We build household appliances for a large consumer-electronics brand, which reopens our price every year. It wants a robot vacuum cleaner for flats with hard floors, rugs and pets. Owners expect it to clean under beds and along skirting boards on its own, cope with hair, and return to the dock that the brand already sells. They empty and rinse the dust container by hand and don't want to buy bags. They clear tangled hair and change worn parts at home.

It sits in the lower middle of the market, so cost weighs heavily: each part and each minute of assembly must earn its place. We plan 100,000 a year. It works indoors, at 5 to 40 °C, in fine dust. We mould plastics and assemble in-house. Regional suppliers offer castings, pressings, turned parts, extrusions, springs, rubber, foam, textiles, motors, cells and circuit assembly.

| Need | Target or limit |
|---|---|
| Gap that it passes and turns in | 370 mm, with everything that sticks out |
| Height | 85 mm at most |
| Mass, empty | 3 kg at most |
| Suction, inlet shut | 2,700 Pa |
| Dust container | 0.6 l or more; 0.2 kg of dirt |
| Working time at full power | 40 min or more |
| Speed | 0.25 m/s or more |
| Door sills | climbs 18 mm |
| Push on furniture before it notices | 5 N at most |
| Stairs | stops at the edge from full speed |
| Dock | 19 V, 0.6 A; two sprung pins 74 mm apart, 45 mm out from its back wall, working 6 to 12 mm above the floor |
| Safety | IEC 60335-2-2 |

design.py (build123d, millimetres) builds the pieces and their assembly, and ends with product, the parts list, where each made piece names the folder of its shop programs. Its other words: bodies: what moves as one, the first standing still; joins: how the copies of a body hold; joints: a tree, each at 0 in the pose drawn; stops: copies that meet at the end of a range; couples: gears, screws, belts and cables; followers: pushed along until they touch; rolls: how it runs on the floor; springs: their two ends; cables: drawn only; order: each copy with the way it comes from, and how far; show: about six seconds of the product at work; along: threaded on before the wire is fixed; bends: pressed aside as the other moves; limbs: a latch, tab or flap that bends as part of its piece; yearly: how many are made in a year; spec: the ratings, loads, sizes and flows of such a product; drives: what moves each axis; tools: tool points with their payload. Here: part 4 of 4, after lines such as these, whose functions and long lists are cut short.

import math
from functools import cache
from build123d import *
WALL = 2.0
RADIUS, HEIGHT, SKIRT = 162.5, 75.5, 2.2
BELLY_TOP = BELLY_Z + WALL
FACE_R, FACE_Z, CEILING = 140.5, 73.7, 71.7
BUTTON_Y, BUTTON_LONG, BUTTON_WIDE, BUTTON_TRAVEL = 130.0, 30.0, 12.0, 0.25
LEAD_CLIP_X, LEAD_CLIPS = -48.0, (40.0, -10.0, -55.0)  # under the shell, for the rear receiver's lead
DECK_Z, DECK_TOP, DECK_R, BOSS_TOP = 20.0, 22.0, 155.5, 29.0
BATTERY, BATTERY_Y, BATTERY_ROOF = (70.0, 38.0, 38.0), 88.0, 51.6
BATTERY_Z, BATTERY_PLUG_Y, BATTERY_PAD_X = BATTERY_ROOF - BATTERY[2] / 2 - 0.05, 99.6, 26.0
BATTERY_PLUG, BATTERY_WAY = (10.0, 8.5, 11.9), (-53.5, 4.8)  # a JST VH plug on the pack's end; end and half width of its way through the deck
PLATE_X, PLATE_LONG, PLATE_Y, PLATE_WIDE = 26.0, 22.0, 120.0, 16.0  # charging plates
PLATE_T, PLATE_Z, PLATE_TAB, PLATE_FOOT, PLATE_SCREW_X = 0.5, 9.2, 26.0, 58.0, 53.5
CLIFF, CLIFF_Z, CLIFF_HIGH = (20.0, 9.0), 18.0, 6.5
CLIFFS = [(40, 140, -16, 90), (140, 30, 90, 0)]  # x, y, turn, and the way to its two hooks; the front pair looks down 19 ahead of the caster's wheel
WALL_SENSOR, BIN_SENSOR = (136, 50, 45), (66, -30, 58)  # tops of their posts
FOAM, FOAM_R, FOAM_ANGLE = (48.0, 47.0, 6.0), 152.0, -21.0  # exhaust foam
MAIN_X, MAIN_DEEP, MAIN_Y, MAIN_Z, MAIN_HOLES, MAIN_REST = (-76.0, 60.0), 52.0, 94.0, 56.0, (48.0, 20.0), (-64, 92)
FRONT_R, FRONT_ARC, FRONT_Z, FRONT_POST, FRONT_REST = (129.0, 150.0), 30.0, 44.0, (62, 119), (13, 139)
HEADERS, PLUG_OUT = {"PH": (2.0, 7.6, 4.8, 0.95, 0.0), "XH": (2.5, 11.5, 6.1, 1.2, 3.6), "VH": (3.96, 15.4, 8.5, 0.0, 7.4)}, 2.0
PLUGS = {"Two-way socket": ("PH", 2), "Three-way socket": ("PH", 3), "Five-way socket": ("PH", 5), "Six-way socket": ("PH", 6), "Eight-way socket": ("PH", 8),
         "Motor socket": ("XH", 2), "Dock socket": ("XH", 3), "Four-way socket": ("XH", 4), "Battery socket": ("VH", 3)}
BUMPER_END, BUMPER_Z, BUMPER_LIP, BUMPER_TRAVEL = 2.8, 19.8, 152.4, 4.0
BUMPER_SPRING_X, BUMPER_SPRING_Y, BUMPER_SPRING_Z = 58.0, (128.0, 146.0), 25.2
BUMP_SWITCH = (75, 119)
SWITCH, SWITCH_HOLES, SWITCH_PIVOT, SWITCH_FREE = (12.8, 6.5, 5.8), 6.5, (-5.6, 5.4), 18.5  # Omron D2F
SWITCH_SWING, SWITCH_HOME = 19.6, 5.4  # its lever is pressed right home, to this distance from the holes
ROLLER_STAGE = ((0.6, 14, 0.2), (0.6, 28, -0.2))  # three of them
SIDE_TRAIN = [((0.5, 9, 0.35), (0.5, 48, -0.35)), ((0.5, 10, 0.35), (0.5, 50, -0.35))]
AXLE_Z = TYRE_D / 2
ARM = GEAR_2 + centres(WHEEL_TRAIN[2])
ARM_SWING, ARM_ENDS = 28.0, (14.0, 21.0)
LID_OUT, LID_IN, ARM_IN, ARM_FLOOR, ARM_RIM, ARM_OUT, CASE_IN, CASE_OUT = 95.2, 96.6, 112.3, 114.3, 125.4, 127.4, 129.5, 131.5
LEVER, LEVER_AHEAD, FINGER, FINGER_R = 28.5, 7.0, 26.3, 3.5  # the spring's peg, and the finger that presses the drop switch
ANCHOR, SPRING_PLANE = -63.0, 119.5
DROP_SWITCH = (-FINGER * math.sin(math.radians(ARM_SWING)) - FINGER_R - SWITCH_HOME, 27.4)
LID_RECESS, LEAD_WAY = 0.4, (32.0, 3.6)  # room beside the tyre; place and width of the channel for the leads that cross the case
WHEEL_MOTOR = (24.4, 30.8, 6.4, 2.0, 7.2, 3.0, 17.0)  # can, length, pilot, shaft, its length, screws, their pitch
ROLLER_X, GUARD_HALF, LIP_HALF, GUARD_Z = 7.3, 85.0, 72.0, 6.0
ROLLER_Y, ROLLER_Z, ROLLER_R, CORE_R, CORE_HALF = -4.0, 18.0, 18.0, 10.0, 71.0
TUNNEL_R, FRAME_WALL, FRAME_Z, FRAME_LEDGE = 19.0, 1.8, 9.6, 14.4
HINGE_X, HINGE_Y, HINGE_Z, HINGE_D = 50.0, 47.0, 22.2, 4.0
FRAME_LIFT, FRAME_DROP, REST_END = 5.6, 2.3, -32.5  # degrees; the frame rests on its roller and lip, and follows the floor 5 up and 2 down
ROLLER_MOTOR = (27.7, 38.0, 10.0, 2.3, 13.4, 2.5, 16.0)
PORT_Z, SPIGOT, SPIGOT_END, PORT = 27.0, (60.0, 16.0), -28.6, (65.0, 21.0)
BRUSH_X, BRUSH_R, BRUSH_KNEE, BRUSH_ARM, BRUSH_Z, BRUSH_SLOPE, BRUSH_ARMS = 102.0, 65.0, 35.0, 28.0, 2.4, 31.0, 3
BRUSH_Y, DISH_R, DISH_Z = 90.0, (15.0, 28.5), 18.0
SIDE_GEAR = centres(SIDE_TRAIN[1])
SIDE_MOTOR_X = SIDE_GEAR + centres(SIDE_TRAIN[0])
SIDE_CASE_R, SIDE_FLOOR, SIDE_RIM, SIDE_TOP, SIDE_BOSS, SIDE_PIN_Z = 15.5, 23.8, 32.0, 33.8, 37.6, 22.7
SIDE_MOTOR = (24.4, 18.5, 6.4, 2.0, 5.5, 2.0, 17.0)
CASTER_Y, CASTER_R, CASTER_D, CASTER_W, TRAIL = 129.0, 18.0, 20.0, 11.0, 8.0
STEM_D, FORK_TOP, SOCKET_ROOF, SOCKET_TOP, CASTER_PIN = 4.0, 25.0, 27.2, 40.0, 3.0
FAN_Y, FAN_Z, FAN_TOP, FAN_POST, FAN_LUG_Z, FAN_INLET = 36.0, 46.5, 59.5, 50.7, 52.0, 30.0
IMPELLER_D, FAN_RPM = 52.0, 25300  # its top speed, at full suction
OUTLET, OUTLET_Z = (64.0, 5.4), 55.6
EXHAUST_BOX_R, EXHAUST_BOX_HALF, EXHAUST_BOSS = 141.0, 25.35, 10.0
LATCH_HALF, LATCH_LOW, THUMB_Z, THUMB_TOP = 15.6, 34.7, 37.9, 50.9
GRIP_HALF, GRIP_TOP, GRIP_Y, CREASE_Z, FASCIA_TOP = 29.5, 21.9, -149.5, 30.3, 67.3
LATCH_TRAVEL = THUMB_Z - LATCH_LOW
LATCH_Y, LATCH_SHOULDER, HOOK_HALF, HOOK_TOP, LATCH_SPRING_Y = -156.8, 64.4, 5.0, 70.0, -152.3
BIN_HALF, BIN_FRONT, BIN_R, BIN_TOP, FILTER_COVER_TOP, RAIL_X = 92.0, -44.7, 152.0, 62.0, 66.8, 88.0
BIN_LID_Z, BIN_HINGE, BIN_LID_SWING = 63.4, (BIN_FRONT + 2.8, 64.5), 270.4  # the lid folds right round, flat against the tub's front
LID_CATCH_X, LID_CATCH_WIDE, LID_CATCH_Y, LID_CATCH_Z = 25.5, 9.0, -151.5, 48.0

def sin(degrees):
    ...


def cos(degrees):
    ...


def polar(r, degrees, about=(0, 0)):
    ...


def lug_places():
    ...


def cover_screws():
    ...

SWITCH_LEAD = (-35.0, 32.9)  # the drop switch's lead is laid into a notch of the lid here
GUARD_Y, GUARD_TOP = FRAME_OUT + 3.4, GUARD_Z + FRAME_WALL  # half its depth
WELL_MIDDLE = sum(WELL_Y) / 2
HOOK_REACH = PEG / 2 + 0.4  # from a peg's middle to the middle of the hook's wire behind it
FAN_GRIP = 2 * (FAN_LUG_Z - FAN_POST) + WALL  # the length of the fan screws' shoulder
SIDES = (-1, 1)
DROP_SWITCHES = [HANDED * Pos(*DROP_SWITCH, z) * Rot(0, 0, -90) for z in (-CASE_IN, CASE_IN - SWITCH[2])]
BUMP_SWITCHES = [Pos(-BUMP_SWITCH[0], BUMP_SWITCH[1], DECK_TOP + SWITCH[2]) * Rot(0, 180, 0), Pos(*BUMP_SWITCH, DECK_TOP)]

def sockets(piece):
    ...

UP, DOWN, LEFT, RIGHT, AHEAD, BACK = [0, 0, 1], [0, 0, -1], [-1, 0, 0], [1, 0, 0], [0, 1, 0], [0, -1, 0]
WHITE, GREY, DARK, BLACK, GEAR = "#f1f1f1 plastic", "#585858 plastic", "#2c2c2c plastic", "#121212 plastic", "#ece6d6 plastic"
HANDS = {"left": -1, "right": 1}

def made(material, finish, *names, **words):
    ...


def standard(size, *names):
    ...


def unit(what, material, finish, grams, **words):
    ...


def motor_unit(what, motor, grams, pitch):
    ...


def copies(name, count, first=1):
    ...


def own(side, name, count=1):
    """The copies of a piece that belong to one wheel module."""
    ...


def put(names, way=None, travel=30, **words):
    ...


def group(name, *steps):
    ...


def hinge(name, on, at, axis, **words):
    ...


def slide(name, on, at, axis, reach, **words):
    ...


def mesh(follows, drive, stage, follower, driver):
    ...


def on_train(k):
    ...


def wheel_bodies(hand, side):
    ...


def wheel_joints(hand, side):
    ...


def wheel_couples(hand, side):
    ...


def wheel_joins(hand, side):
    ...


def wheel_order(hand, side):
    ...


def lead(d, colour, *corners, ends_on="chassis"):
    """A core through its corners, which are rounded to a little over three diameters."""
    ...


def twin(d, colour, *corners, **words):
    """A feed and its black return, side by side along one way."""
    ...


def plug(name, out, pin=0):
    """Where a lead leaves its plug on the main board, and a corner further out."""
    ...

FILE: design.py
def side_leads(hand, s):
    encoder, cliff_y = ARM_IN - WHEEL_MOTOR[1] - 7, plug(f"{hand} cliff", 0)[0][1]
    out = lambda x: x - abs(MAIN_X[s > 0]) - PLUG_OUT
    notch, terminal = (ARM + SWITCH_LEAD[0], AXLE_Z + SWITCH_LEAD[1]), ARM + DROP_SWITCH[0] - 4.5
    (x, y, *_), (side_x, *_) = CLIFFS
    cliff_top, across = DECK_TOP + CLIFF_HIGH, LEAD_WAY[0] - 0.9
    return [
        *twin(1.2, "red", *plug(f"{hand} wheel", out(83)), (s * 83, 62, 50), (s * 61.5, 64, 49), (s * 61.5, 64, AXLE_Z), (s * encoder, 64, AXLE_Z), ends_on=f"{hand} arm"),
        *twin(0.8, "blue", *plug(f"{hand} drop", out(87)), (s * 87, 75, 65.4), (s * 87, *notch), (s * 126.6, *notch), (s * 126.6, terminal, 65)),
        *twin(0.8, "yellow", *plug(f"{hand} cliff", out(81.5)), (s * 90, cliff_y - 30, 70.3), (s * 90, across, 70.3), (s * side_x, across, 70.3), (s * side_x, across, cliff_top)),
        *twin(0.8, "yellow", *plug(f"front {hand} cliff", 4), (s * 39, 126, 52), (s * 39, 119.5, 52), (s * 39, 119.5, 36), (s * x, y, 36), (s * x, y, cliff_top)),
        *twin(0.8, "blue", *plug(f"{hand} bump", 4), (s * 30, 126, 52), (s * 33, 116, 52), (s * 33, 116, 39), (s * 50, 125.5, 39), (s * 68, 125.5, 39),
              (s * BUMP_SWITCH[0], BUMP_SWITCH[1] - 3.5, 36), (s * BUMP_SWITCH[0], BUMP_SWITCH[1] - 3.5, DECK_TOP + SWITCH[2] / 2 + 0.3)),
    ]


WHEEL_MOTOR_NAME = "brushed motor 370, 12 V 6 W, 5500 rpm, with knurled shaft and magnetic encoder"
ROLLER_MOTOR_NAME = "brushed motor 385, 14.4 V 10 W, 10000 rpm, with knurled shaft"
SIDE_MOTOR_NAME = "brushed motor 320, 12 V 1 W, 4000 rpm, with knurled shaft"
FAN_NAME = f"brushless motor 14.4 V 33 W with centrifugal fan, 3000 Pa at {FAN_RPM} rpm, driver and speed output"
SWITCH_NAME = "lever microswitch D2F-01FL, 30 V 0.1 A"
KEY_NAME = "tactile switch 6 x 6 x 5, 0.25 travel, 12 V 50 mA"
CONTACT_AMPS = {"PH": 2, "XH": 3, "VH": 10}
MAIN_SOCKETS = [copy for piece in PLUGS for copy in copies(piece, len(sockets(piece)))]
BUTTON_SOCKETS = [f"{piece}-{len(sockets(piece)) + 1}" for piece in ("Three-way socket", "Five-way socket")]
BIN_OUT, ROLLER_TILT, SIDE_TERMINAL = -240, 7.5, SIDE_TOP + SIDE_MOTOR[1] + 3
# The switches' levers: copy, place, and what presses it
LEVERS = {
    **{f"{hand} drop lever": (f"Drop switch lever-{k + 1}", DROP_SWITCHES[k], f"{hand.title()} arm cover-1") for k, hand in enumerate(HANDS)},
    **{f"{hand} bump lever": (f"Bump switch lever-{k + 1}", BUMP_SWITCHES[k], "Bumper-1") for k, hand in enumerate(HANDS)},
}

product = {
    "name": "EZVIZ robot vacuum cleaner",
    "yearly": 100000,
    "pieces": {
        **made("ABS", WHITE, "Shell", "Faceplate", "Catch plate", "Bumper", "Bumper strip"),
        **made("PC-ABS", DARK, "Chassis", "Roller frame", "Left arm", "Right arm", "Left arm cover", "Right arm cover"),
        **made("ABS", GREY, "Bottom cover", "Battery door", "Roller gear case", "Roller gear cover", "Bin tub", "Bin lid", "Filter cover"),
        **made("ABS", DARK, "Left wheel case", "Right wheel case", "Left case lid", "Right case lid", "Wheel hub", "Roller guard", "Roller core", "Roller drive end",
               "Roller idle end", "Roller cap", "Hinge retainer", "Side gear case", "Side gear lid", "Duct", "Exhaust duct", "Exhaust lid"),
        **made("ABS", BLACK, "Bin fascia", "Optics hood"),
        **made("ABS", "#242424 plastic", "Bin latch"),
        **made("PC", BLACK, "Bumper window"),
        **made("PC", "#dcdcdc plastic", "Button"),
        **made("acetal (POM)", GEAR, "First gear", "Second gear", "Axle gear", "Roller gear", "Roller drive gear", "Side gear", "Brush gear"),
        **made("PA6", DARK, "Caster fork", "Caster wheel"),
        **made("PA6", "#b4b4b4 plastic", "Side brush"),
        **made("TPE", "black rubber", "Tyre"),
        **made("rubber EPDM", "black rubber", "Roller lip", "Fan mount"),
        **made("felt", "grey felt", "Dust seal"),
        **made("rubber EPDM", "#a8a8a8 rubber", "Bumper pad"),
        **made("TPE", "#c8541e rubber", "Roller blade"),
        **made("silicone", "#8a8a8a rubber", "Bellows", "Inlet flap", flexible=True),
        **made("foam", "black foam", "Lid gasket", "Inlet gasket", "Outlet gasket", "Duct gasket", "Fan gasket", "Exhaust gasket", "Filter seal", "Filter foam", "Exhaust foam", "Battery pad"),
        **made("fabric", "white fabric", "Filter mesh"),
        **made("PA6", GEAR, "Wheel pinion", "Side pinion"),
        **made("brass C360", "brass", "Roller pinion"),
        **made("stainless steel 303", "stainless steel", "Axle"),
        **made("cold-heading steel C10C", "nickel", "Caster stem"),
        **made("brass C260", "nickel", "Charging plate"),
        **made("spring steel", "steel", "Wheel spring"),
        **made("stainless steel 304", "stainless steel", "Bumper spring", "Latch spring"),
        **made("FR4", "green", "Main board", "Front board", "Button board"),
        **standard("TAPPING 2.9x9.5", "Shell screw", "Cover screw", "Door screw", "Module screw", "Retainer screw", "Side drive screw", "Exhaust screw", "Duct screw",
                   "Main board screw", "Front board screw", "Sensor screw"),
        **standard("TAPPING 2.9x6.5", "Plate screw"),
        **standard("TAPPING 2.2x6.5", "Case screw", "Brush screw", "Button board screw", "Strip screw"),
        **standard("TAPPING 2.2x9.5", "Arm screw", "Gearbox screw"),
        # The motors' screws have a locking patch, which the standard's name doesn't say
        **standard("ISO7045 M3x5", "Wheel motor screw"),
        **standard("ISO7045 M2.5x5", "Roller motor screw"),
        **standard("ISO7045 M2x4", "Side motor screw"),
        **standard("ISO2338 2x14", "Arm pin", "Roller gear pin", "Side gear pin"),
        "Lid pin": unit("half-knurled pin 2 x 10", "stainless steel", "stainless steel", 0.25),
        "Roller pin": unit("half-knurled pin 3 x 12", "stainless steel", "stainless steel", 0.65),
        "Caster pin": unit("end-knurled pin 3 x 24", "stainless steel", "stainless steel", 1.3),
        "Fan screw": unit("thread-forming shoulder screw 2.9 x 6.5, shoulder 4.6 x 4.6, flanged cross head", "steel", "zinc steel", 1.3,
                          threads=[{"male": True, "d": 2.9, "pitch": -1.1, "from": [0, 0, -FAN_GRIP], "to": [0, 0, -FAN_GRIP - 6.5]}]),
        **standard("DIN6799 3.2", "Axle clip"),
        **standard("ORING 3.2x0.8", "Caster ring"),
        **standard("BEARING 685", "Axle bearing outer", "Axle bearing inner"),
        **standard("BEARING 683", "Cap bearing outer", "Cap bearing inner"),
        **standard("MAGNET 8x3", "Bin magnet"),
        "Wheel motor": motor_unit(WHEEL_MOTOR_NAME, WHEEL_MOTOR, 58, 0.5),
        "Wheel rotor": unit(WHEEL_MOTOR_NAME, "steel", "steel", 2.5),
        "Roller motor": motor_unit(ROLLER_MOTOR_NAME, ROLLER_MOTOR, 80, 0.45),
        "Roller rotor": unit(ROLLER_MOTOR_NAME, "steel", "steel", 1.7),
        "Side motor": motor_unit(SIDE_MOTOR_NAME, SIDE_MOTOR, 28, 0.4),
        "Side rotor": unit(SIDE_MOTOR_NAME, "steel", "steel", 0.6),
        "Fan": unit(FAN_NAME, "PBT", "black plastic", 105),
        "Impeller": unit(FAN_NAME, "PBT", "grey plastic", 35),
        "Battery": unit("lithium-ion battery pack, 4 x 18650, 14.4 V 2600 mAh, 8 A peak, with protection board, thermistor and VH header", "PVC", "#1f5fc4 plastic", 200),
        "Roller bush": unit("sintered bronze bush 12 x 15 x 5", "bronze", "bronze", 2.1),
        "Caster bush": unit("flanged acetal bush 4 x 7 x 14", "acetal (POM)", "white plastic", 0.6),
        "Roller end bush": unit("sintered bronze bush 4 x 7 x 3", "bronze", "bronze", 0.5),
        "Brush end bush": unit("sintered bronze bush 3 x 6 x 3", "bronze", "bronze", 0.4),
        "Brush bush": unit("sintered bronze bush 6 x 9 x 4", "bronze", "bronze", 1),
        "Bristle row": unit("bristle strip, nylon tufts stapled into an ABS back, 139 long", "ABS", "black plastic", 2),
        "Bristle bundle": unit("nylon bristle bundle, 45 long", "PA6", "#a0a0a0 plastic", 0.3, flexible=True),
        "Pleated filter": unit("pleated HEPA filter 104 x 49 x 6.5, with pull tab", "paper", "white paper", 12),
        **{name: unit(SWITCH_NAME, "PBT", "black plastic", 0.6) for name in ("Bump switch", "Drop switch")},
        **{name: unit(SWITCH_NAME, "stainless steel", "stainless steel", 0.1) for name in ("Bump switch lever", "Drop switch lever")},
        "Key switch": unit(KEY_NAME, "PBT", "steel", 0.2),
        "Key plunger": unit(KEY_NAME, "PBT", "black plastic", 0.02),
        "Cliff sensor": unit("infrared reflective cliff sensor, pulsed emitter 3.3 V 20 mA and phototransistor", "PC", "black plastic", 3),
        "Wall sensor": unit("infrared reflective wall sensor, pulsed emitter 3.3 V 20 mA and phototransistor", "PC", "black plastic", 2),
        "Bin sensor": unit("reed switch sensor with screw lug, 30 V 0.1 A", "ABS", "white plastic", 1.5),
        "Rear receiver": unit("twin infrared receiver module, 38 kHz, 3.3 V 2 mA", "epoxy", "black plastic", 1),
        **{name: unit(f"JST {series} connector, {ways} ways, {CONTACT_AMPS[series]} A, side-entry header and keyed plug", "PA6", "white plastic", round(0.1 * ways * HEADERS[series][0], 1))
           for name, (series, ways) in PLUGS.items()},
    },
    "bodies": {
        "chassis": ["Chassis-1"],
        **{name: pieces for hand, side in HANDS.items() for name, pieces in wheel_bodies(hand, side).items()},
        "caster": ["Caster fork-1", "Caster stem-1", "Caster pin-1", "Caster ring-1"],
        "caster wheel": ["Caster wheel-1"],
        "roller frame": ["Roller frame-1", "Roller gear case-1", "Roller gear cover-1", *copies("Gearbox screw", 2), "Roller motor-1", *copies("Roller motor screw", 2),
                         *copies("Roller gear pin", 2), "Roller bush-1", "Roller end bush-1", "Roller cap-1", "Cap bearing outer-1", "Roller guard-1", "Roller lip-1"],
        "roller": ["Roller core-1", *copies("Roller blade", 2), *copies("Bristle row", 2), "Roller drive end-1", "Roller idle end-1", "Roller pin-1", "Cap bearing inner-1", "Roller drive gear-1"],
        "roller second gear": ["Roller gear-1"],
        "roller first gear": ["Roller gear-2"],
        "roller rotor": ["Roller rotor-1", "Roller pinion-1"],
        "side brush": ["Side brush-1", *copies("Bristle bundle", BRUSH_ARMS), "Brush gear-1", "Brush screw-1"],
        "side gear": ["Side gear-1"],
        "side rotor": ["Side rotor-1", "Side pinion-1"],
        "fan": ["Impeller-1"],
        "bumper": ["Bumper-1", "Bumper window-1", "Bumper pad-1", *copies("Bumper strip", 2), *copies("Strip screw", len(lug_places()))],
        **{name: [lever] for name, (lever, _, _) in LEVERS.items()},
        "button": ["Button-1", "Key plunger-1"],
        "bin": ["Bin tub-1", "Bin fascia-1", "Inlet flap-1", "Outlet gasket-2", "Latch spring-1"],
        "latch": ["Bin latch-1"],
        "bin lid": ["Bin lid-1", *copies("Lid pin", 2), "Lid gasket-1", "Bin magnet-1", "Filter mesh-1", "Filter foam-1", "Pleated filter-1", *copies("Filter seal", 2), "Filter cover-1"],
    },
    "joins": [
        *wheel_joins("left", -1), *wheel_joins("right", 1),
        ["Faceplate-1", "Shell-1", "glue"], ["Catch plate-1", "Shell-1", "weld"], ["Rear receiver-1", "Catch plate-1", "glue"],
        ["Bumper window-1", "Bumper-1", "glue"], ["Bumper pad-1", "Bumper-1", "glue"],
        *[[copy, "Chassis-1", "snap"] for copy in [*copies("Cliff sensor", 4), *copies("Bump switch", 2), "Bellows-1"]],
        *[[copy, "Chassis-1", "glue"] for copy in ["Exhaust foam-1", "Inlet gasket-1", "Outlet gasket-1"]],
        ["Exhaust lid-1", "Exhaust duct-1", "weld"], ["Exhaust gasket-1", "Exhaust duct-1", "glue"],
        *[[copy, "Battery door-1", "glue"] for copy in copies("Battery pad", 2)],
        ["Fan gasket-1", "Fan-1", "glue"], ["Duct gasket-1", "Duct-1", "glue"],
        ["Caster stem-1", "Caster fork-1", "press"], ["Caster pin-1", "Caster fork-1", "press"], ["Caster bush-1", "Chassis-1", "press"],
        *[[copy, "Roller gear case-1", "press"] for copy in ("Roller gear pin-2", "Roller bush-1")],
        *[[copy, "Roller gear cover-1", "press"] for copy in ("Roller gear pin-1", "Roller end bush-1")],
        ["Roller pinion-1", "Roller rotor-1", "press"], ["Roller pin-1", "Roller idle end-1", "press"], ["Cap bearing inner-1", "Roller pin-1", "press"], ["Cap bearing outer-1", "Roller cap-1", "press"],
        *[[copy, "Roller core-1", "overmould"] for copy in copies("Roller blade", 2)], *[[copy, "Roller core-1", "weld"] for copy in copies("Bristle row", 2)],
        ["Roller drive end-1", "Roller core-1", "weld"], ["Roller idle end-1", "Roller core-1", "weld"],
        ["Roller guard-1", "Roller frame-1", "snap"], ["Roller lip-1", "Roller guard-1", "snap"],
        ["Side pinion-1", "Side rotor-1", "press"], ["Side gear pin-1", "Side gear lid-1", "press"], ["Brush end bush-1", "Side gear lid-1", "press"],
        ["Brush bush-1", "Side gear case-1", "press"], ["Dust seal-1", "Side gear case-1", "glue"],
        *[["Side brush-1", copy, "overmould"] for copy in copies("Bristle bundle", BRUSH_ARMS)],
        ["Bin fascia-1", "Bin tub-1", "weld"], ["Inlet flap-1", "Bin tub-1", "snap"], ["Outlet gasket-2", "Bin tub-1", "glue"],
        *[[copy, "Bin lid-1", "press"] for copy in copies("Lid pin", 2)],
        ["Lid gasket-1", "Bin lid-1", "glue"], ["Bin magnet-1", "Bin lid-1", "glue"],
        ["Filter seal-1", "Pleated filter-1", "glue"], ["Filter seal-2", "Filter cover-1", "glue"], *[[copy, "Bin lid-1", "press"] for copy in copies("Filter seal", 2)],
        *[[copy, "Main board-1", "solder"] for copy in MAIN_SOCKETS],
        ["Eight-way socket-2", "Front board-1", "solder"], *[[copy, "Button board-1", "solder"] for copy in [*BUTTON_SOCKETS, "Key switch-1"]],
    ],
    "joints": [
        *wheel_joints("left", -1), *wheel_joints("right", 1),
        hinge("caster", "chassis", (0, CASTER_Y, SOCKET_ROOF + 4), UP, holds_by="load"),
        hinge("caster wheel", "caster", (0, CASTER_Y - TRAIL, CASTER_D / 2), RIGHT),
        hinge("roller frame", "chassis", (0, HINGE_Y, HINGE_Z), LEFT, range=[-FRAME_DROP, FRAME_LIFT], holds_by="load", lifted=True),
        *[hinge(name, "roller frame", on_train(k), LEFT) for k, name in enumerate(("roller", "roller second gear", "roller first gear", "roller rotor"))],  # sweeps rearward, up the lip
        *[hinge(name, "chassis", (BRUSH_X - x, BRUSH_Y, SIDE_FLOOR + 4), UP) for x, name in ((0, "side brush"), (SIDE_GEAR, "side gear"), (SIDE_MOTOR_X, "side rotor"))],
        hinge("fan", "chassis", (0, FAN_Y, FAN_Z), UP),
        slide("bumper", "chassis", (0, BUMP_SWITCH[1], DECK_TOP), BACK, [0, BUMPER_TRAVEL]),  # it also swings 1 degree about its nose's guide
        *[hinge(name, "chassis", (at * Pos(*SWITCH_PIVOT, SWITCH[2] / 2)).position, list(-Plane(at).z_dir), range=[0, SWITCH_SWING]) for name, (_, at, _) in LEVERS.items()],
        slide("button", "chassis", (0, BUTTON_Y, CEILING), DOWN, [0, BUTTON_TRAVEL], holds_by=["Key plunger-1", "Key switch-1"]),
        slide("bin", "chassis", (0, BIN_FRONT - 10, BELLY_TOP), AHEAD, [BIN_OUT, 0], comes_out=True, after={"latch": LATCH_TRAVEL}),
        slide("latch", "bin", (0, LATCH_Y, THUMB_TOP), DOWN, [0, LATCH_TRAVEL]),
        hinge("bin lid", "bin", (0, *BIN_HINGE), LEFT, range=[0, BIN_LID_SWING], holds_by="hand", lifted=True, after={"latch": LATCH_TRAVEL, "bin": BIN_OUT}),
    ],
    "limbs": [{"name": f"{hand} lid catch", "of": "Bin lid-1", "at": [side * LID_CATCH_X, LID_CATCH_Y, BIN_LID_Z], "axis": RIGHT, "range": [0, 5.2],
               "box": [[side * LID_CATCH_X - 5, LID_CATCH_Y - 2.5, LID_CATCH_Z - 4], [side * LID_CATCH_X + 5, LID_CATCH_Y + 1, BIN_LID_Z - 0.1]]} for hand, side in HANDS.items()],
    "stops": [
        *[{"joint": f"{hand} arm", "at": at, "between": [f"{hand.title()} arm cover-1", f"{hand.title()} wheel case-1"]} for hand in HANDS for at in (0, ARM_SWING)],
        {"joint": "roller frame", "at": -FRAME_DROP, "between": ["Roller frame-1", "Bottom cover-1"]},
        {"joint": "roller frame", "at": FRAME_LIFT, "between": ["Roller frame-1", "Chassis-1"]},
        {"joint": "bumper", "at": 0, "between": ["Bumper strip-1", "Chassis-1"]},
        {"joint": "bumper", "at": BUMPER_TRAVEL, "between": ["Bumper-1", "Chassis-1"]},
        {"joint": "button", "at": BUTTON_TRAVEL, "between": ["Key plunger-1", "Key switch-1"]},
        *[{"joint": "latch", "at": at, "between": ["Bin latch-1", "Bin fascia-1"]} for at in (0, LATCH_TRAVEL)],
        {"joint": "bin lid", "at": BIN_LID_SWING, "between": ["Filter cover-1", "Bin tub-1"]},
    ],
    "couples": [
        *wheel_couples("left", -1), *wheel_couples("right", 1),
        mesh("roller second gear", "roller", ROLLER_STAGE, "Roller gear-1", "Roller drive gear-1"),
        mesh("roller first gear", "roller second gear", ROLLER_STAGE, "Roller gear-2", "Roller gear-1"),
        mesh("roller rotor", "roller first gear", ROLLER_STAGE, "Roller pinion-1", "Roller gear-2"),
        mesh("side gear", "side brush", SIDE_TRAIN[1], "Side gear-1", "Brush gear-1"),
        mesh("side rotor", "side gear", SIDE_TRAIN[0], "Side pinion-1", "Side gear-1"),
    ],
    "drives": [
        *[{"joint": f"{hand} wheel", "by": own(side, "Wheel motor") + own(side, "Wheel rotor"), "rated": 0.12, "peak": 0.45, "speed": 528} for hand, side in HANDS.items()],
        {"joint": "roller", "by": ["Roller motor-1", "Roller rotor-1"], "rated": 0.04, "peak": 0.15, "speed": 7500},
        {"joint": "side brush", "by": ["Side motor-1", "Side rotor-1"], "rated": 0.025, "peak": 0.08, "speed": 900},
        {"joint": "fan", "by": ["Fan-1", "Impeller-1"], "rated": 0.0122, "peak": 0.02, "speed": 6 * FAN_RPM},
    ],
    "tools": [{"on": "Bin tub-1", "at": [0, -95, BELLY_TOP], "payload_kg": 0.2}],
    "rolls": {"along": AHEAD, "wheels": [["left wheel", "Tyre-1"], ["right wheel", "Tyre-2"], ["caster wheel", "Caster wheel-1"]]},
    "followers": [
        *[{"joint": name, "between": [lever, presser], "toward": -1} for name, (lever, _, presser) in LEVERS.items()],
        *[{"joint": f"{hand} lid catch", "between": ["Bin lid-1", "Bin fascia-1"], "toward": -1} for hand in HANDS],
    ],
    "bends": [["Bellows-1", "Roller frame-1"], ["Bellows-1", "Roller guard-1"]],  # its sleeve is stretched over the frame's spigot, and its folds rise with frame and guard
    "springs": [
        *[{"copy": own(side, "Wheel spring")[0], "from": ["chassis", [side * SPRING_PLANE, ARM + ANCHOR - HOOK_REACH, AXLE_Z + LEVER]],
           "to": [f"{hand} arm", [side * SPRING_PLANE, ARM + LEVER_AHEAD + HOOK_REACH, AXLE_Z + LEVER]]} for hand, side in HANDS.items()],
        *[{"copy": own(side, "Bumper spring")[0], "from": ["chassis", [side * BUMPER_SPRING_X, BUMPER_SPRING_Y[0], BUMPER_SPRING_Z]],
           "to": ["bumper", [side * BUMPER_SPRING_X, BUMPER_SPRING_Y[1], BUMPER_SPRING_Z]]} for side in SIDES],
        {"copy": "Latch spring-1", "from": ["bin", [0, LATCH_SPRING_Y, GRIP_TOP + WALL]], "to": ["latch", [0, LATCH_SPRING_Y, THUMB_Z]]},
    ],
    # Rails
    #   VBAT  14.4 V (16.8 V full), 3.85 A running and 7.85 A with every drive at its peak: battery pack, through 10 A contacts and the main board's 8 A fuse
    #   DOCK  19 V, 0.6 A: charging plates; a BQ24650 charges the pack by itself (precharge, 0.53 A, then 16.8 V), also one whose protection has opened
    #   VSYS  the higher of DOCK and VBAT, through a diode each: feeds the charger and the 3.3 V converter
    #   3V3   3.3 V, 0.4 A: for controller, gyroscope, radio, encoders and sensors; the key or the dock starts it and the controller holds it on.
    #         Switched off, the robot draws 0.15 mA
    # Loads and inputs, each on the main board's socket of its name
    #   left and right wheel motor, 1.5 A peak, and encoder: a DRV8870 bridge each that limits at 1.5 A, two counter inputs; six-way leads, wired alike
    #   roller motor, 2 A peak: a DRV8870 that limits at 2 A; side brush motor, 0.5 A peak: a MOSFET, diode and shunt; two-way leads on 3 A plugs
    #   fan, 2.35 A: VBAT, speed command and speed output; four-way lead on a 3 A plug
    #   four cliff sensors and wall sensor: a switch pulses their emitters, so that daylight is subtracted; an input each; three-way leads
    #   two drop switches, two bump switches, bin sensor: an input each; two-way leads
    #   front board (three proximity pairs, two dock receivers): eight-way lead
    #   button board (key, lamp, and the rear receiver's three-way lead): five-way lead, the only one to the shell
    # The key or the bin sensor makes the controller cut all drives. So does a drop switch while the front cliff sensors see no floor: at a sill,
    # traction swings the arms down and lifts the body over it. There are no brakes: the bridges short the motors.
    "cables": [
        *side_leads("left", -1), *side_leads("right", 1),
        *twin(2.0, "red", *plug("battery", 9), (-68, 51, 42), (-68, 84, 39), (-112, 84, 39), (-112, BATTERY_PLUG_Y, 37), (-70, BATTERY_PLUG_Y, BATTERY_Z + 1.5),
              (-BATTERY[0] / 2 - BATTERY_PLUG[0], BATTERY_PLUG_Y, BATTERY_Z + 1.5)),  # the loop lets the pack be drawn out and unplugged
        lead(1.3, "red", *plug("charge", 5, 2), (-45, 130, 58), (-PLATE_X - 0.25, 123, 53), (-PLATE_X - 0.25, PLATE_Y, 38), (-PLATE_X - 0.25, PLATE_Y, PLATE_TAB)),
        lead(1.3, "black", *plug("charge", 7, -2), (-44, 132, 58), (-21, 124, 53), (-18, 116, 41.5), (PLATE_X + 0.25, PLATE_Y, 41.5), (PLATE_X + 0.25, PLATE_Y, PLATE_TAB)),
        lead(1.3, "red", *plug("roller", 10, 1), (-38, 22, 64), (-31.3, 20.6, 48), (-38.3, 20.6, 48), ends_on="roller frame"),
        lead(1.3, "black", *plug("roller", 16, -1), (-39.5, 46, 34.6), (-39.5, 31.9, 34.6), ends_on="roller frame"),
        lead(1.0, "red", *plug("side brush", 7.15, 1), (BRUSH_X - SIDE_MOTOR_X, BRUSH_Y + 8.3, SIDE_TERMINAL)),
        lead(1.0, "black", *plug("side brush", 4, -1), (BRUSH_X - SIDE_MOTOR_X, BRUSH_Y - 8.5, 60), (BRUSH_X - SIDE_MOTOR_X, BRUSH_Y - 8.5, SIDE_TERMINAL)),
        *twin(1.2, "red", *plug("fan", 9), (42, FAN_Y, 60), (42, FAN_Y, 36), (14, FAN_Y, 36)),
        *twin(0.8, "green", *plug("wall", 19), (92, 80, 70.3), (92, LEAD_WAY[0] + 0.9, 70.3), (137, LEAD_WAY[0] + 0.9, 70.3), (142, 52.2, 60), (142, 52.2, WALL_SENSOR[2] + 7)),
        *twin(0.8, "green", *plug("bin", 14), (36.5, 30, 64), (36.5, 0, 64), (51, -14, 64), (51, -36.3, 63), (BIN_SENSOR[0] - 7, -36.3, 61.5)),
        *twin(0.8, "green", (-21, 121, 67.4), (-21, 112, 67.4), (LEAD_CLIP_X, 85, 68), (LEAD_CLIP_X, 65, 68), (LEAD_CLIP_X + 0.01, 50, 70.7), (LEAD_CLIP_X, -64, 70.7),
              (0, -125, 70.7), (0, -145.9, 70.7)),
        *twin(1.0, "white", *plug("front board", 5), (8, 127, 53), (4, 116, 53), (0, 116, 48), (0, FRONT_R[0] + 0.5 - PLUG_OUT, 48)),
        # This lead is 150 long, so that it is plugged in with the shell held above the chassis
        *twin(0.8, "white", *plug("button", 13), (-50, 134, 61.5), (-50, 141, 61.5), (20.5, 148, 60), (20.5, 148, 67.4), (20.5, 139, 67.4)),
    ],
    "order": [
        put("Chassis-1"),
        put(copies("Cliff sensor", 4), UP), put("Exhaust foam-1", UP), put("Caster bush-1", DOWN),
        put(["Bump switch-1", "Bump switch lever-1"], UP), put(["Bump switch-2", "Bump switch lever-2"], UP),
        put(copies("Charging plate", 2), DOWN), put(copies("Plate screw", 2), DOWN),
        group("caster", put("Caster fork-1"), put("Caster stem-1", UP), put("Caster wheel-1", DOWN), put("Caster pin-1", RIGHT), put("Caster ring-1", in_place="opened")),
        put("@caster", DOWN, 35),
        group("exhaust", put("Exhaust duct-1"), put("Exhaust foam-2", UP, 50), put("Exhaust lid-1", UP, 10), put("Exhaust gasket-1", LEFT, 10)),
        put("@exhaust", UP, 55), put(copies("Exhaust screw", 2), DOWN, 40),
        group("roller gear cover", put("Roller gear cover-1"), put("Roller end bush-1", RIGHT, 15), put("Roller gear pin-1", RIGHT, 15)),
        group("roller drive", put("Roller gear case-1"), put("Roller bush-1", LEFT, 20), put(["Roller motor-1", "Roller rotor-1"], RIGHT, 20), put(copies("Roller motor screw", 2), LEFT, 20),
              put("Roller gear pin-2", LEFT, 20), put("Roller drive gear-1", LEFT), put("Roller gear-1", LEFT, 20), put("Roller gear-2", LEFT, 20), put("Roller pinion-1", LEFT, 10),
              put("@roller gear cover", LEFT, 20)),
        group("roller frame", put("Roller frame-1"), put("@roller drive", LEFT, 50), put(copies("Gearbox screw", 2), LEFT)),
        put("@roller frame", DOWN, 50), put(copies("Hinge retainer", 2), DOWN), put(copies("Retainer screw", 4), DOWN),
        put("Bellows-1", BACK, 130), put(["Inlet gasket-1", "Outlet gasket-1"], BACK, 130),
        put(copies("Fan mount", 3), UP), put(["Fan-1", "Impeller-1"], UP, 45), put(copies("Fan mount", 3, 4), UP), put(copies("Fan screw", 3), UP), put("Fan gasket-1", UP),
        group("duct", put("Duct-1"), put("Duct gasket-1", BACK, 10)), put("@duct", UP), put(copies("Duct screw", 2), UP),
        group("side motor", put("Side gear lid-1"), put("Brush end bush-1", DOWN, 10), put(["Side motor-1", "Side rotor-1"], UP, 10), put(copies("Side motor screw", 2), DOWN, 10), put("Side pinion-1", DOWN, 10),
              put("Side gear pin-1", DOWN, 10)),
        group("side drive", put("Side gear case-1"), put("Brush bush-1", UP, 15), put("Brush gear-1", UP), put("Dust seal-1", DOWN, 10), put("Side gear-1", UP, 15),
              put("@side motor", UP, 15)),
        put("@side drive", UP, 60), put(copies("Side drive screw", 3), UP, 50),
        *wheel_order("left", -1), *wheel_order("right", 1),
        put("@left module", DOWN, 65), put("@right module", DOWN, 65), put(copies("Module screw", 6), DOWN),
        put(["Wall sensor-1", "Bin sensor-1"], UP), put(copies("Sensor screw", 2), UP), put(copies("Bumper spring", 2), UP, 50),
        group("front board", put("Front board-1"), put("Eight-way socket-2", UP, 10)), put("@front board", UP), put("Optics hood-1", UP), put(copies("Front board screw", 2), UP),
        group("main board", put("Main board-1"), put(MAIN_SOCKETS, UP, 10)), put("@main board", UP), put(copies("Main board screw", 4), UP),
        group("button board", put("Button board-1"), put(["Key switch-1", "Key plunger-1"], UP, 10), put(BUTTON_SOCKETS, UP, 10)),
        group("catch plate", put("Catch plate-1"), put("Rear receiver-1", UP, 10)),
        group("shell", put("Shell-1"), put("@catch plate", DOWN, 60), put("Faceplate-1", UP, 10), put("Button-1", DOWN, 60), put("@button board", DOWN, 60), put(copies("Button board screw", 2), DOWN, 60)),
        put("@shell", UP, 70), put(copies("Shell screw", 8), DOWN, 75),
        group("bumper", put("Bumper-1"), put("Bumper window-1", AHEAD, 130), put("Bumper pad-1", AHEAD, 170)),
        put("@bumper", AHEAD, 170), put(copies("Bumper strip", 2), DOWN), put(copies("Strip screw", len(lug_places())), DOWN),
        group("filter", put("Pleated filter-1"), put("Filter seal-1", UP, 10)), group("filter cover", put("Filter cover-1"), put("Filter seal-2", DOWN, 20)),
        group("bin lid", put("Bin lid-1"), put("Bin magnet-1", UP, 10), put("Lid gasket-1", DOWN), put("Filter mesh-1", UP), put("Filter foam-1", UP), put("@filter", UP), put("@filter cover", UP, 20)),
        group("bin", put("Bin tub-1"), put("Inlet flap-1", path=[[0, -6, 0], [0, 0, 55]]), put("Outlet gasket-2", path=[[0, -4, 0], [0, 0, 25]]), put("Latch spring-1", UP, 50), put("Bin latch-1", UP, 45),
              put("@bin lid", UP), put("Lid pin-1", LEFT, 15), put("Lid pin-2", RIGHT, 15), put("Bin fascia-1", BACK, 70)),
        put("@bin", path=[[0, 0, -LATCH_TRAVEL], [0, BIN_OUT, 0]]),
        put("Bottom cover-1", DOWN), put(copies("Cover screw", len(cover_screws())), DOWN),
        group("battery door", put("Battery door-1"), put(copies("Battery pad", 2), UP, 10)),
        put("Battery-1", DOWN, 55), put("@battery door", DOWN), put(copies("Door screw", 2), DOWN),
        group("roller cap", put("Roller cap-1"), put(["Cap bearing outer-1", "Cap bearing inner-1"], LEFT, 10)),
        group("roller", put("Roller core-1"), put("Roller blade-1", UP, 10), put("Roller blade-2", DOWN, 10), put("Bristle row-1", BACK, 10), put("Bristle row-2", AHEAD, 10),  # the blades are moulded on
              put("Roller drive end-1", LEFT, 10), put("Roller idle end-1", RIGHT, 10), put("Roller pin-1", RIGHT, 15), put("@roller cap", RIGHT, 10)),
        put("@roller", turn={"at": [-74, ROLLER_Y, ROLLER_Z], "axis": AHEAD, "angle": ROLLER_TILT}, path=[[7 * cos(ROLLER_TILT), 0, -7 * sin(ROLLER_TILT)], [0, 0, -40]]),
        group("guard", put("Roller guard-1"), put("Roller lip-1", DOWN, 10)),
        put("@guard", turn={"at": [0, ROLLER_Y + GUARD_Y - 2, FRAME_LEDGE], "axis": RIGHT, "angle": 18}, path=[[0, 1, 0], [0, 0, -25]]),
        group("side brush", put(copies("Bristle bundle", BRUSH_ARMS)), put("Side brush-1", UP, 20)),  # the hub is moulded on
        put("@side brush", DOWN, 20), put("Brush screw-1", DOWN, 20),  # the hexagon takes the drag; the screw locks in the thread that it forms
    ],
    "show": [
        {"move": {"roll": 300, "roller": 2880, "side brush": 1080, "fan": 3600}, "seconds": 2, "steady": True},
        {"move": {"roll": 304, "bumper": BUMPER_TRAVEL, "roller": 3240, "side brush": 1200, "fan": 4000}, "seconds": 0.3},
        {"move": {"roll": 100, "bumper": 0, "caster": 180, "roller frame": FRAME_LIFT, "roller": 5040, "side brush": 1800, "fan": 6120}, "seconds": 1.4},
        {"move": {"roller frame": 0, "latch": LATCH_TRAVEL}, "seconds": 0.4},
        {"move": {"bin": BIN_OUT}, "seconds": 1},
        {"move": {"bin lid": 140}, "seconds": 1},
    ],
    "spec": {
        "size": [2 * RADIUS + 6, 2 * RADIUS + 1.5, HEIGHT],
        "grams": 2400,
        "volts": 14.4, "watts": 50,
        # From the roller's mouth up to the bin's flap, which the suction lifts; and from behind the filter through the fan and the exhaust duct to the foam behind the vent
        "flows": [{"of": "air", "bar": 0.03, "in": [ROLLER_X, ROLLER_Y - 13, FRAME_Z], "out": [ROLLER_X, BIN_FRONT - 1, PORT_Z], "bore": 5},
                  {"of": "air", "bar": 0.03, "in": [0, WELL_MIDDLE, OUTLET_Z + 3], "out": [*polar(EXHAUST_BOX_R + 4.5, FOAM_ANGLE), 40], "bore": 4}],
    },
}
